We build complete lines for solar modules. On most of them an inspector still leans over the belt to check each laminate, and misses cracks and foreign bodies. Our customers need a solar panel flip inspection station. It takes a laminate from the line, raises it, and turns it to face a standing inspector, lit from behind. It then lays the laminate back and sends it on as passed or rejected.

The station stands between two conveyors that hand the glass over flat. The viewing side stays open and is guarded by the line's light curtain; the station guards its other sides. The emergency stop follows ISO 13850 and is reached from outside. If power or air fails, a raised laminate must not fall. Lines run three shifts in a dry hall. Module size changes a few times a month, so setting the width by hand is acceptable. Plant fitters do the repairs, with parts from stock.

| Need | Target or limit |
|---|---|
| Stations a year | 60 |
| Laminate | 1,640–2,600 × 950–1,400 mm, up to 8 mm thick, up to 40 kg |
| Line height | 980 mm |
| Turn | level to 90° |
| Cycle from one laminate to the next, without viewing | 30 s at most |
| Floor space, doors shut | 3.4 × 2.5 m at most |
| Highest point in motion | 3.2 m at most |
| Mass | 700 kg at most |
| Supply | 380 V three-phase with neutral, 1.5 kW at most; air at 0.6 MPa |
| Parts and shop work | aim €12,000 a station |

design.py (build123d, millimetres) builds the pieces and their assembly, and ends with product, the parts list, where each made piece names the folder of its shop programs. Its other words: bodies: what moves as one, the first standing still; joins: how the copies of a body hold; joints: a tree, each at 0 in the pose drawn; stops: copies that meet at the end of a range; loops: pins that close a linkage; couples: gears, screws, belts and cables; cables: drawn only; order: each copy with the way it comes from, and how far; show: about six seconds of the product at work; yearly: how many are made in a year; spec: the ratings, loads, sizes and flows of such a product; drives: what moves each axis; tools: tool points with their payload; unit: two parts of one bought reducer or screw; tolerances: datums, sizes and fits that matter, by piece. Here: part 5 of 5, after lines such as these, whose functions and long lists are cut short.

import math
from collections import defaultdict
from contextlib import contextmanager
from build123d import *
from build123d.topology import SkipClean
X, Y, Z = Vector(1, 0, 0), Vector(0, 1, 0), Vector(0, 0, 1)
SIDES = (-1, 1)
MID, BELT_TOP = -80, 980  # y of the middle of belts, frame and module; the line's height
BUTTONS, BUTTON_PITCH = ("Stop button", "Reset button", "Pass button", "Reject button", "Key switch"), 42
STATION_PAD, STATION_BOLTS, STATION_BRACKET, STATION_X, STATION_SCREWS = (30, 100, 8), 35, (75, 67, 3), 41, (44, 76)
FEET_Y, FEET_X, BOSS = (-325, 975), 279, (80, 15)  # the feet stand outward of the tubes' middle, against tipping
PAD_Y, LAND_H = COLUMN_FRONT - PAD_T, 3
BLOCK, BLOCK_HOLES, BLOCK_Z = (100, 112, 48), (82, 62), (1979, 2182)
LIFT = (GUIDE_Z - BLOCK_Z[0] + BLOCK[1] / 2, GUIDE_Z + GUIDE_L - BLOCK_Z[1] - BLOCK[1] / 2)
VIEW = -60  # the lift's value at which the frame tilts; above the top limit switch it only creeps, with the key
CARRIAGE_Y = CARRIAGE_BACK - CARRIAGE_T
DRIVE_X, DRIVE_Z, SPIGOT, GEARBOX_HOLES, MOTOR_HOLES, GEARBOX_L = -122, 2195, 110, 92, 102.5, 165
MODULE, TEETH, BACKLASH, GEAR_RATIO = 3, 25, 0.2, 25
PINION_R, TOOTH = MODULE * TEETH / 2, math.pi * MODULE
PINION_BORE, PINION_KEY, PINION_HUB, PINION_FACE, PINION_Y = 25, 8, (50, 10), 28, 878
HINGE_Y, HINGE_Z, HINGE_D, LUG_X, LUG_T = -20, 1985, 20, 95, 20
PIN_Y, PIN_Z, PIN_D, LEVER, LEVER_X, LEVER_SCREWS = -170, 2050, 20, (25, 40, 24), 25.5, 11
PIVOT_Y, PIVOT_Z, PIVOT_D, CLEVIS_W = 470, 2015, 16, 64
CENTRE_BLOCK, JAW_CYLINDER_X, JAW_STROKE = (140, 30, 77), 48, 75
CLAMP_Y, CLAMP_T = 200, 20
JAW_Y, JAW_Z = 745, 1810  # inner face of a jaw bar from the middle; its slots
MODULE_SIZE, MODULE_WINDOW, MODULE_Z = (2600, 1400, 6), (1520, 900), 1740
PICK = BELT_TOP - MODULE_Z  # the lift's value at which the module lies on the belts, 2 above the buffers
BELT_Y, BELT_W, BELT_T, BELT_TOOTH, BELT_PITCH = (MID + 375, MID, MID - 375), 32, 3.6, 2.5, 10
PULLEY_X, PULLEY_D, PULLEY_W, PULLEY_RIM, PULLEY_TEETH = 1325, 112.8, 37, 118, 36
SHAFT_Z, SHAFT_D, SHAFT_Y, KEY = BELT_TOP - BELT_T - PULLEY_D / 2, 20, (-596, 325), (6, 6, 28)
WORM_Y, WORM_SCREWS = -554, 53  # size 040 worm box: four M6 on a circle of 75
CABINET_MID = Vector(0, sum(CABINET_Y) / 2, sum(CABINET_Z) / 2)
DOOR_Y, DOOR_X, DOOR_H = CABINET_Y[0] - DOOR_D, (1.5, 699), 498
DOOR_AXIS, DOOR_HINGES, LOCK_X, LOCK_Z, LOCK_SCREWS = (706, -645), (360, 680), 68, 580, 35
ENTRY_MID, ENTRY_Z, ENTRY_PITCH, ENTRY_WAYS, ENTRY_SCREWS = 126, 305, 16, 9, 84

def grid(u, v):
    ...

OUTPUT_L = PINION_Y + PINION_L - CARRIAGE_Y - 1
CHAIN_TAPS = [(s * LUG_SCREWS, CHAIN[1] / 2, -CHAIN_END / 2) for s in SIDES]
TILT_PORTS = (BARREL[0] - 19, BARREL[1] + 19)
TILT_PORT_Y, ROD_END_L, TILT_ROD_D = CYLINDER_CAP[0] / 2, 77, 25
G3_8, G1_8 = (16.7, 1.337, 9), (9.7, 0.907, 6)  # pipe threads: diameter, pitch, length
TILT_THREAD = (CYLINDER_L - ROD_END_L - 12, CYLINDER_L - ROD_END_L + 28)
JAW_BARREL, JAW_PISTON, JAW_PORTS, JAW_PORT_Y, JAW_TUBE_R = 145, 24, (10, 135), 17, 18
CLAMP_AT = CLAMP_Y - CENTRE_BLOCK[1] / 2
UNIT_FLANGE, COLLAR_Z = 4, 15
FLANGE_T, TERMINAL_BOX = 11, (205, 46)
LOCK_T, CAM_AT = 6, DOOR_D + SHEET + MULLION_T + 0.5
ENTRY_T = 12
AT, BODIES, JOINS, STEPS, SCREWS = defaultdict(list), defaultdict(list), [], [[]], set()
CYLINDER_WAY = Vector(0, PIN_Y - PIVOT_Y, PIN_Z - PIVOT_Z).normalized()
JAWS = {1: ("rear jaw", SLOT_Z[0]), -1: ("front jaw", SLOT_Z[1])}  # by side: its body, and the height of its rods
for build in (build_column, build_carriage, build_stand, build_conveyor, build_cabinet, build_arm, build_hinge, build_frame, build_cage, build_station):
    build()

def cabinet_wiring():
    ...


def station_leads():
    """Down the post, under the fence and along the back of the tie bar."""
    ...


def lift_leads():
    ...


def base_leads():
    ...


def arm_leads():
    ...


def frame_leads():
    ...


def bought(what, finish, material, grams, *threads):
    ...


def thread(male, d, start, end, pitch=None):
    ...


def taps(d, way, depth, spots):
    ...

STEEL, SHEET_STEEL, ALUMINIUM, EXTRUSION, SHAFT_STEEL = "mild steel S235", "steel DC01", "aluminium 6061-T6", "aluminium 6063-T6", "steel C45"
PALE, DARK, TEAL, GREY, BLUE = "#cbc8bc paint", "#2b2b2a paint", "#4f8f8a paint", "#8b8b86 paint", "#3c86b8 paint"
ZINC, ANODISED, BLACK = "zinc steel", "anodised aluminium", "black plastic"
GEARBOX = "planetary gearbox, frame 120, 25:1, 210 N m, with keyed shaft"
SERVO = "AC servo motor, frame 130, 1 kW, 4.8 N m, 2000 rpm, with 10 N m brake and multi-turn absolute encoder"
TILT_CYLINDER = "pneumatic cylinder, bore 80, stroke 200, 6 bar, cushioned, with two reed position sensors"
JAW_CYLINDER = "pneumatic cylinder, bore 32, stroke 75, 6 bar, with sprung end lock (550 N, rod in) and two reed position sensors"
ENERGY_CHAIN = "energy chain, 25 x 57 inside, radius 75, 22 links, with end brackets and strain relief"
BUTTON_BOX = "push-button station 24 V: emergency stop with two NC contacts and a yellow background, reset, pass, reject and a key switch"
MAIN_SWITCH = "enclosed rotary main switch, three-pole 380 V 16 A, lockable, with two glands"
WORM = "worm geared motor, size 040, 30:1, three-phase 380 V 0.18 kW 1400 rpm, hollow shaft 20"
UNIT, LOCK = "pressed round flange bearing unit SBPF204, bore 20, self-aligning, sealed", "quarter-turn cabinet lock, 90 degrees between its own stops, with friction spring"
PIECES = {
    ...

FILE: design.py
    "Lift gearbox": bought(GEARBOX, "#b9b8b4 paint", ALUMINIUM, 5600, *taps(8, Z, 20, [(x, y, -GEARBOX_L) for x, y in grid(MOTOR_HOLES, MOTOR_HOLES)])),
    "Lift gearbox output": bought(GEARBOX, "steel", SHAFT_STEEL, 1100, *taps(8, -Z, 19, [(0, 0, OUTPUT_L)])),
    "Lift gearbox input": bought(GEARBOX, "steel", SHAFT_STEEL, 700),
    "Lift motor": bought(SERVO, "#9a9a96 paint", ALUMINIUM, 6300),
    "Lift motor rotor": bought(SERVO, "steel", SHAFT_STEEL, 2300),
    "Grommet": bought("rubber edge grommet for an 85 hole", "black rubber", "rubber", 20),
    "Beam grommet": bought("rubber edge grommet for a 24 hole", "black rubber", "rubber", 4),
    "Chain fixed end": bought(ENERGY_CHAIN, BLACK, "PA6-GF30", 600, *taps(4, -Y, 8, CHAIN_TAPS)),
    "Chain moving end": bought(ENERGY_CHAIN, BLACK, "PA6-GF30", 400),
    "Lift switch": bought("inductive proximity switch, 18 square, 24 V, 5 mm range", "#6f9f62 plastic", "ABS", 40),
    "Tilt cylinder": bought(TILT_CYLINDER, "#17506e paint", ALUMINIUM, 2400, *[thread(False, G3_8[0], (0, TILT_PORT_Y, z), (0, TILT_PORT_Y - G3_8[2] - 3, z), G3_8[1]) for z in TILT_PORTS]),
    **{name: bought(what, "chrome", "brass C360", grams, thread(True, d, (0, 0, 0), (0, 0, -length), pitch)) for name, what, (d, pitch, length), grams in (
        ("Tilt throttle", "meter-out flow control with pilot check valve, G3/8, push-in 8, pilot push-in 4", G3_8, 110), ("Jaw throttle", "meter-out flow control, G1/8, push-in 6", G1_8, 20))},
    "Tilt cylinder barrel": bought(TILT_CYLINDER, "aluminium", ALUMINIUM, 350),
    "Tilt piston rod": bought(TILT_CYLINDER, "chrome", SHAFT_STEEL, 1500, thread(True, 20, (0, 0, TILT_THREAD[0]), (0, 0, TILT_THREAD[1]), 1.5)),
    "Rod end": bought("spherical rod end, bore 20, M20 x 1.5", ZINC, SHAFT_STEEL, 390, thread(False, 20, (0, 0, -ROD_END_L), (0, 0, 36 - ROD_END_L), 1.5)),
    "Clevis": bought("rear clevis bracket for bore 80", "black paint", "ductile iron", 950),
    "Shock absorber": bought("hydraulic shock absorber M20 x 1.5, 40 J a stroke, with buffer cap", "blackened steel", SHAFT_STEEL, 210, thread(True, 20, (0, 0, 10), (0, 0, 118), 1.5)),
    "Level sensor": bought("inductive proximity sensor M12, 24 V, 4 mm range", "brass", "brass C360", 35, thread(True, 12, (0, 0, 0), (0, 0, 56), 1)),
    "Valve island": bought("solenoid valve island 24 V: two 5/3 valves, sprung to an exhaust centre, and a bus node with inputs", "#4a4a4a plastic", ALUMINIUM, 1100),
    "Air unit": bought("air filter regulator G3/8 with gauge, shut-off valve, 24 V solenoid dump and soft-start valve, and pressure switch", "#b9b8b4 paint", ALUMINIUM, 1100),
    "Air manifold": bought("air manifold, two inlets and eight push-in outlets 6", "aluminium", ALUMINIUM, 420),
    "Junction box": bought("junction box 24 V with bus node, eight M8 inputs and two outputs", "grey plastic", "PC V0", 110),
    "Lamp": bought("linkable LED batten, 870 long, 24 V 10 W", "#77766f plastic", "PC", 170),
    "Ball bush": bought("flanged linear ball bush LMF20UU", "steel", "bearing steel 100Cr6", 180),
    "Bronze bush": bought("sintered bronze bush 20 x 25 x 20", "bronze", "sintered bronze", 24),
    "Jaw cylinder": bought(JAW_CYLINDER, "aluminium", ALUMINIUM, 280, thread(True, 24, (0, 0, 0), (0, 0, -16), 2),
                           *[thread(False, G1_8[0], (0, JAW_PORT_Y, z), (0, JAW_PORT_Y - G1_8[2] - 2, z), G1_8[1]) for z in JAW_PORTS]),
    "Jaw reed": bought(JAW_CYLINDER, BLACK, "ABS", 8),
    "Jaw piston rod": bought(JAW_CYLINDER, "chrome", SHAFT_STEEL, 170, thread(True, 10, (0, 0, CLAMP_AT - 8), (0, 0, CLAMP_AT + 16), 1.25)),
    "Steady pad": bought("rubber pressure pad 40 on an M10 stem", ZINC, STEEL, 85, thread(True, 10, (0, 0, 18), (0, 0, 108))),
    "Setting dummy": {**bought("setting dummy of a 2600 x 1400 module, aluminium composite sheet 6", "#a3a29b paint", "aluminium 5052-H32", 16500), "prop": True},
    "Belt": bought("toothed belt T10, 32 wide, 566 teeth, green backing, closed by a pin joint", "#1f9a1f rubber", "TPU", 900),
    "Drive pulley": bought("timing pulley T10, 36 teeth, bore 20 with keyway", "aluminium", ALUMINIUM, 930, *taps(5, -X, 22, [(-SHAFT_D / 2, 0, 0)])),
    "Pulley key": bought("parallel key DIN 6885 A 6 x 6 x 28", "steel", SHAFT_STEEL, 8),
    "Bearing unit": bought(UNIT, ZINC, SHEET_STEEL, 250),
    "Bearing unit ring": bought(UNIT, "steel", "bearing steel 100Cr6", 80, *taps(5, -X, 4.15, [(-SHAFT_D / 2, 0, COLLAR_Z)])),
    "Conveyor gearmotor": bought(WORM, BLUE, "aluminium A380", 6300, *taps(6, Z, FLANGE_T, [(x, y, 0) for x, y in grid(WORM_SCREWS, WORM_SCREWS)])),
    "Gearmotor hollow shaft": bought(WORM, "steel", SHAFT_STEEL, 700),
    "Photocell": bought("diffuse photoelectric sensor 24 V with background suppression", BLACK, "ABS", 20),
    **{f"{side} hinge {part}": bought(f"lift-off flag hinge 10 x 50, {side.lower()} hand", PALE, STEEL, grams)
       for side in ("Left", "Right") for part, grams in (("pin", 32), ("socket", 18))},
    "Door lock": bought(LOCK, "black paint", "zinc", 75, *taps(4, -Y, LOCK_T, [(0, 0, s * LOCK_SCREWS) for s in SIDES])),
    "Lock spindle": bought(LOCK, "black paint", "zinc", 45, *taps(4, -Y, 10, [(0, CAM_AT + 2.8, 0)])),
    "Lock cam": bought("lock cam 46, square 8", ZINC, STEEL, 20),
    "Lock washer": bought("large washer 4.3 x 14", ZINC, STEEL, 1),
    **{name: bought(what, finish, "PC V0", grams, *taps(4, Z, 8, [(x, y, 0) for x, y in grid(*STATION_SCREWS)])) for name, what, finish, grams in (
        ("Button box", BUTTON_BOX, "#d9d6c8 plastic", 320), ("Main switch box", MAIN_SWITCH, "#d9d6c8 plastic", 200))},
    **{name: bought(BUTTON_BOX, f"{colour} plastic", "PC V0", 60) for name, colour in zip(BUTTONS, ("red", "blue", "green", "black", "grey"))},
    "Stop background": bought(BUTTON_BOX, "yellow plastic", "PC V0", 2),
    "Main switch": bought(MAIN_SWITCH, "red plastic", "PC V0", 110),
    "Line socket": bought("panel socket M12, eight-pole, for a 22 hole", BLACK, "PA6", 30, thread(True, 22, (0, 0, 0), (0, 0, -14), 1)),
    "Socket nut": bought("panel nut M22 x 1", BLACK, "PA6", 3, thread(False, 22, (0, 0, 0), (0, 0, 5), 1)),
    "Gland nut": bought("lock nut M16 x 1.5", BLACK, "PA6", 2, thread(False, 16, (0, 0, 0), (0, 0, 5), 1.5)),
    "Mains inlet": bought("mains inlet socket M32, five-pole, 380 V 16 A", BLACK, "PA6", 35, thread(True, 32, (0, 0, 0), (0, 0, -10), 1.5)),
    "Inlet nut": bought("lock nut M32 x 1.5", BLACK, "PA6", 5, thread(False, 32, (0, 0, 0), (0, 0, 6), 1.5)),
    "Cable entry": bought("cable entry plate, nine grommets with strain relief", BLACK, "PA6", 85, *taps(5, Y, ENTRY_T, [(s * ENTRY_SCREWS, 0, 0) for s in SIDES])),
    "Top hat rail": bought("top-hat rail EN 60715, 35 x 7.5 x 560", ZINC, SHEET_STEEL, 190),
    **{name: bought(f"{what}, with rail clip", finish, "PC V0", grams) for name, what, finish, grams in (
        ("Breaker", "circuit breaker 380 V 10 A, three poles and neutral", "white plastic", 330), ("Contactor", "safety contactor 380 V 9 A, coil 24 V, with a mirror contact and an auxiliary contact", "grey plastic", 480),
        ("Power supply", "power supply 230 V to 24 V 10 A", "grey plastic", 1030), ("Safety relay", "two-channel safety relay 24 V with four safety outputs, feedback loop and monitored reset", "yellow plastic", 200),
        ("PLC", "PLC 24 V, 24 inputs, 16 outputs, with bus master", "#3a3a3a plastic", 450), ("Terminal row", "row of 56 terminals with fuses and earth", "grey plastic", 600))},
    "Servo drive": bought("servo drive 380 V 1 kW, 3.5 A, 10 A peak, with safe torque off, limit input, brake output and braking chopper", "#3a3a3a plastic", "PC V0", 1500),
    "Braking resistor": bought("aluminium-housed braking resistor, 100 ohm, 300 W, 215 x 60 x 30", "aluminium", EXTRUSION, 600),
    "Inverter": bought("frequency inverter 380 V 0.4 kW, 1.5 A, with safe torque off", "#3a3a3a plastic", "PC V0", 1100),
}
PIECES["Side fence sleeve"] = {**PIECES["Fence sleeve"], "finish": DARK}
PIECES["Foot boss"]["threads"] = taps(16, Z, BOSS[1], [(0, 0, 0)])
PIECES["Rod clamp"]["threads"] = [thread(False, 10, (JAW_CYLINDER_X, 0, 0), (JAW_CYLINDER_X, CLAMP_T, 0), 1.25)]


def joint(name, kind, on, moves, point, axis, limits=None, **more):
    return {"name": name, "type": kind, "on": on, "moves": moves, "at": list(point), "axis": list(axis), **({"range": list(limits)} if limits else {}), **more}


FEED = 2800  # the belts carry the module out through the gap in the side fence
DOORS = [(-1, "left"), (1, "right")]

product = {
    "name": "Solar module lift-and-tilt inspection station",
    "yearly": 60,
    "pieces": PIECES,
    "bodies": dict(BODIES),
    "joins": JOINS,
    "joints": [
        joint("lift", "slide", "base", "carriage", (0, PAD_Y, BLOCK_Z[1]), Z, LIFT),
        joint("pinion", "hinge", "carriage", "pinion", (DRIVE_X, PINION_Y, DRIVE_Z), Y),
        joint("lift rotor", "hinge", "carriage", "lift rotor", (DRIVE_X, CARRIAGE_Y - GEARBOX_L, DRIVE_Z), Y),
        joint("tilt", "hinge", "carriage", "frame", (0, HINGE_Y, HINGE_Z), -X, (0, 90)),  # the swing clears the belts only in the top 250 of the lift, and the permit switch keeps it there
        joint("cylinder swing", "hinge", "carriage", "cylinder", (0, PIVOT_Y, PIVOT_Z), -X),
        joint("cylinder stroke", "slide", "cylinder", "piston", (0, PIVOT_Y, PIVOT_Z), -CYLINDER_WAY),
        # For a narrower module the rods are slid in through their opened clamps, by 225 at most; that setting has no joint
        *[joint(jaw, "slide", "frame", jaw, (0, MID + side * JAW_Y, z), Y * side, (0, JAW_STROKE)) for side, (jaw, z) in JAWS.items()],
        # Once the jaws are open the module rides on the belts, not on the frame
        joint("module feed", "slide", "frame", "module", (0, MID, MODULE_Z), X, (0, FEED), after={"lift": PICK, "front jaw": JAW_STROKE, "rear jaw": JAW_STROKE}, comes_out=True),
        joint("conveyor", "hinge", "base", "drive shaft", (-PULLEY_X, MID, SHAFT_Z), Y),
        *[joint(f"idler {n}", "hinge", "base", f"idler {n}", (PULLEY_X, y, SHAFT_Z), Y) for n, y in enumerate(BELT_Y, 1)],
        *[joint(f"{side} door", "hinge", "base", f"{side} door", (s * DOOR_AXIS[0], DOOR_AXIS[1], CABINET_MID.Z), Z * s, (0, 120), after={f"{side} lock": 90}, holds_by="hand") for s, side in DOORS],
        *[joint(f"{side} lock", "hinge", f"{side} door", f"{side} lock", (s * LOCK_X, DOOR_Y, LOCK_Z), Y * -s, (0, 90), holds_by=[f"Lock spindle-{n}", f"Door lock-{n}"]) for n, (s, side) in enumerate(DOORS, 1)],
    ],
    "stops": [
        {"joint": "lift", "at": LIFT[0], "between": ["Lift block-1", "Buffer-1"]},
        {"joint": "lift", "at": LIFT[1], "between": ["Lift block-2", "Buffer-3"]},
        {"joint": "tilt", "at": 0, "between": ["Centre plate-1", "Shock absorber-1"]},
        *[{"joint": jaw, "at": end, "between": [f"Jaw piston rod-{n}", f"Jaw cylinder-{n}"]} for n, (jaw, z) in enumerate(JAWS.values(), 1) for end in (0, JAW_STROKE)],
    ],
    "loops": [{"between": ["piston", "frame"], "at": [0, PIN_Y, PIN_Z], "axis": [1, 0, 0]}],
    "couples": [
        {"follows": "pinion", "drive": "lift", "ratio": -math.degrees(1 / PINION_R), "between": ["Pinion-1", "Rack-1"]},
        {"follows": "lift rotor", "drive": "pinion", "ratio": GEAR_RATIO, "between": ["Lift gearbox input-1", "Lift gearbox output-1"], "unit": True},
        *[{"follows": f"idler {n}", "drive": "conveyor", "between": [f"Idler wheel-{n}", f"Drive pulley-{n}"], "belt": f"Belt-{n}"} for n in (1, 2, 3)],
    ],
    "drives": [
        {"joint": "lift", "by": ["Lift motor-1", "Lift motor rotor-1"], "rated": 2940, "peak": 5500, "speed": 250, "brake": True},
        # The tilt cylinder pulls 2720 N on a lever that grows from 57 to 162. At 0, 30, 60 and 90 degrees it gives 154, 307, 415 and 440 N m,
        # about twice what frame and payload ask there; rated is the least of these
        # The throttles hold the pistons to 100 mm/s: the frame then reaches level with 45 J, for the cushion and two absorbers of 40 J
        # The tilt's brake is a pair of pilot check valves. A jaw's is its two end locks, which bear 1100 N; upright, the lower jaw carries 530 N
        {"joint": "tilt", "by": ["Tilt cylinder-1", "Tilt piston rod-1"], "rated": 154, "peak": 440, "speed": 45, "brake": True},
        *[{"joint": jaw, "by": [f"Jaw cylinder-{n}", f"Jaw piston rod-{n}"], "rated": 830, "peak": 830, "speed": 100, "brake": True} for n, (jaw, z) in enumerate(JAWS.values(), 1)],
        {"joint": "conveyor", "by": ["Conveyor gearmotor-1", "Gearmotor hollow shaft-1"], "rated": 25, "peak": 45, "speed": 280, "brake": False},
    ],
    "tools": [{"on": "Centre plate-1", "at": [0, MID, MODULE_Z + MODULE_SIZE[2] / 2], "payload_kg": 40}],  # the module's middle
    "tolerances": {"together": [["Carriage plate", "Arm flange"]]},
    # Supply: 380 V three-phase with neutral and earth, 5 x 2.5 mm2, through the main switch on the front post to the cabinet's inlet and a 10 A breaker.
    #   The power supply takes one phase and the neutral from the breaker.
    # Earth: inlet -> cabinet stud -> terminal row; a wire of its own to each door, each mounting plate, the power supply, the servo drive, the inverter,
    #   the cable tray and the base, and from the base to the carriage; from its drive to each motor, in its cable.
    # Drives rail, 380 V 5 A, behind two safety contactors in series: servo drive (3.5 A, 10 A peak) -> lift motor by 4 x 1.5 with earth;
    #   its brake output, 24 V 0.8 A -> an auxiliary contact of each contactor -> brake by 2 x 0.75; its feedback input <- encoder by a screened cable;
    #   its chopper -> braking resistor by 3 x 1.5 silicone cable with earth, which takes the lift's energy on the way down;
    #   its limit input <- top limit switch; inverter (1.5 A) -> conveyor motor (0.65 A) by 4 x 1.5 with earth.
    # Control rail, 24 V 10 A from the power supply, fused at the terminal row: PLC and safety relay 1 A, valves and sensors 1 A, twelve lamps 5 A.
    # Stop button (two channels) and reset button -> safety relay, by the button box's 12 x 0.5. The relay drops both contactors and watches their mirror contacts,
    #   opens the safe torque off of both drives, and cuts the supply of the valves and of the dump valve. The lift's brake then falls whatever the drive does,
    #   the check valves hold the tilt, a moving jaw is vented and goes limp, and a shut one stays on its end locks.
    # The cage's front is open: the line's light curtain guards it. It joins the stop channels at one socket in the cabinet's right end, and is left out
    # PLC inputs: pass, reject and the key switch by the button box's cable; the line's "module waiting" and "ready to take" by the other socket;
    #   four lift switches (bottom, two for slowing down, home) by the column's junction box; tilt permit;
    #   level sensor and two tilt reeds by the valve island; eight jaw reeds (open and shut) by the frame's junction box, which also feeds the lamps.
    # The carriage cable, 5 x 1, brings both 24 V supplies and the bus to the valve island; 4 x 0.75 runs on to the frame's junction box.
    # PLC outputs: pulse and direction to the servo drive; run, full speed and creep (30 mm/s) to the inverter; four valve coils and the lamps by the bus;
    #   "station free", "module coming" and "reject" to the line.
    # Pass or reject sends the module on. With the key turned, the two step the cycle forward and back, at creep and only while held.
    # Interlocks: the jaws shut, and the lift leaves the bottom, or neither; it lifts a module only with four reeds at shut and 5 bar;
    #   the frame tilts, laden or empty and also with the key, only while the permit switch is covered and four reeds are at shut, as an open front jaw meets the front braces;
    #   it comes down only when level; the jaws open only at the bottom; the belts run only with four reeds at open.
    # Air, 6 bar: regulator -> dump and soft-start valve -> valve island -> tilt cylinder by two hoses; -> manifold -> four jaw cylinders by two hoses each.
    #   Each tilt hose also opens the check valve on the other port, by a pilot tube; with both hoses vented, both check valves shut.
    #   Every port has a meter-out throttle. After a stop the jaws' rod sides are filled first, so that the locks let go without load.
    "cables": cabinet_wiring() + station_leads() + lift_leads() + base_leads() + arm_leads() + frame_leads(),
    "order": STEPS[0],
    "show": [
        {"move": {"lift": VIEW}, "seconds": 0.3},
        {"move": {"tilt": 90}, "seconds": 1.3},
        {"light": True, "seconds": 0.6},
        {"move": {"tilt": 0}, "seconds": 1},
        {"move": {"lift": PICK}, "seconds": 1.3},
        {"move": {"front jaw": JAW_STROKE, "rear jaw": JAW_STROKE}, "seconds": 0.5},
        {"move": {"conveyor": 3 * 360, "module feed": 3 * BELT_PITCH * PULLEY_TEETH}, "seconds": 1.5, "steady": True},
    ],
    "spec": {"grams": 550000, "volts": 380, "watts": 1500},
}
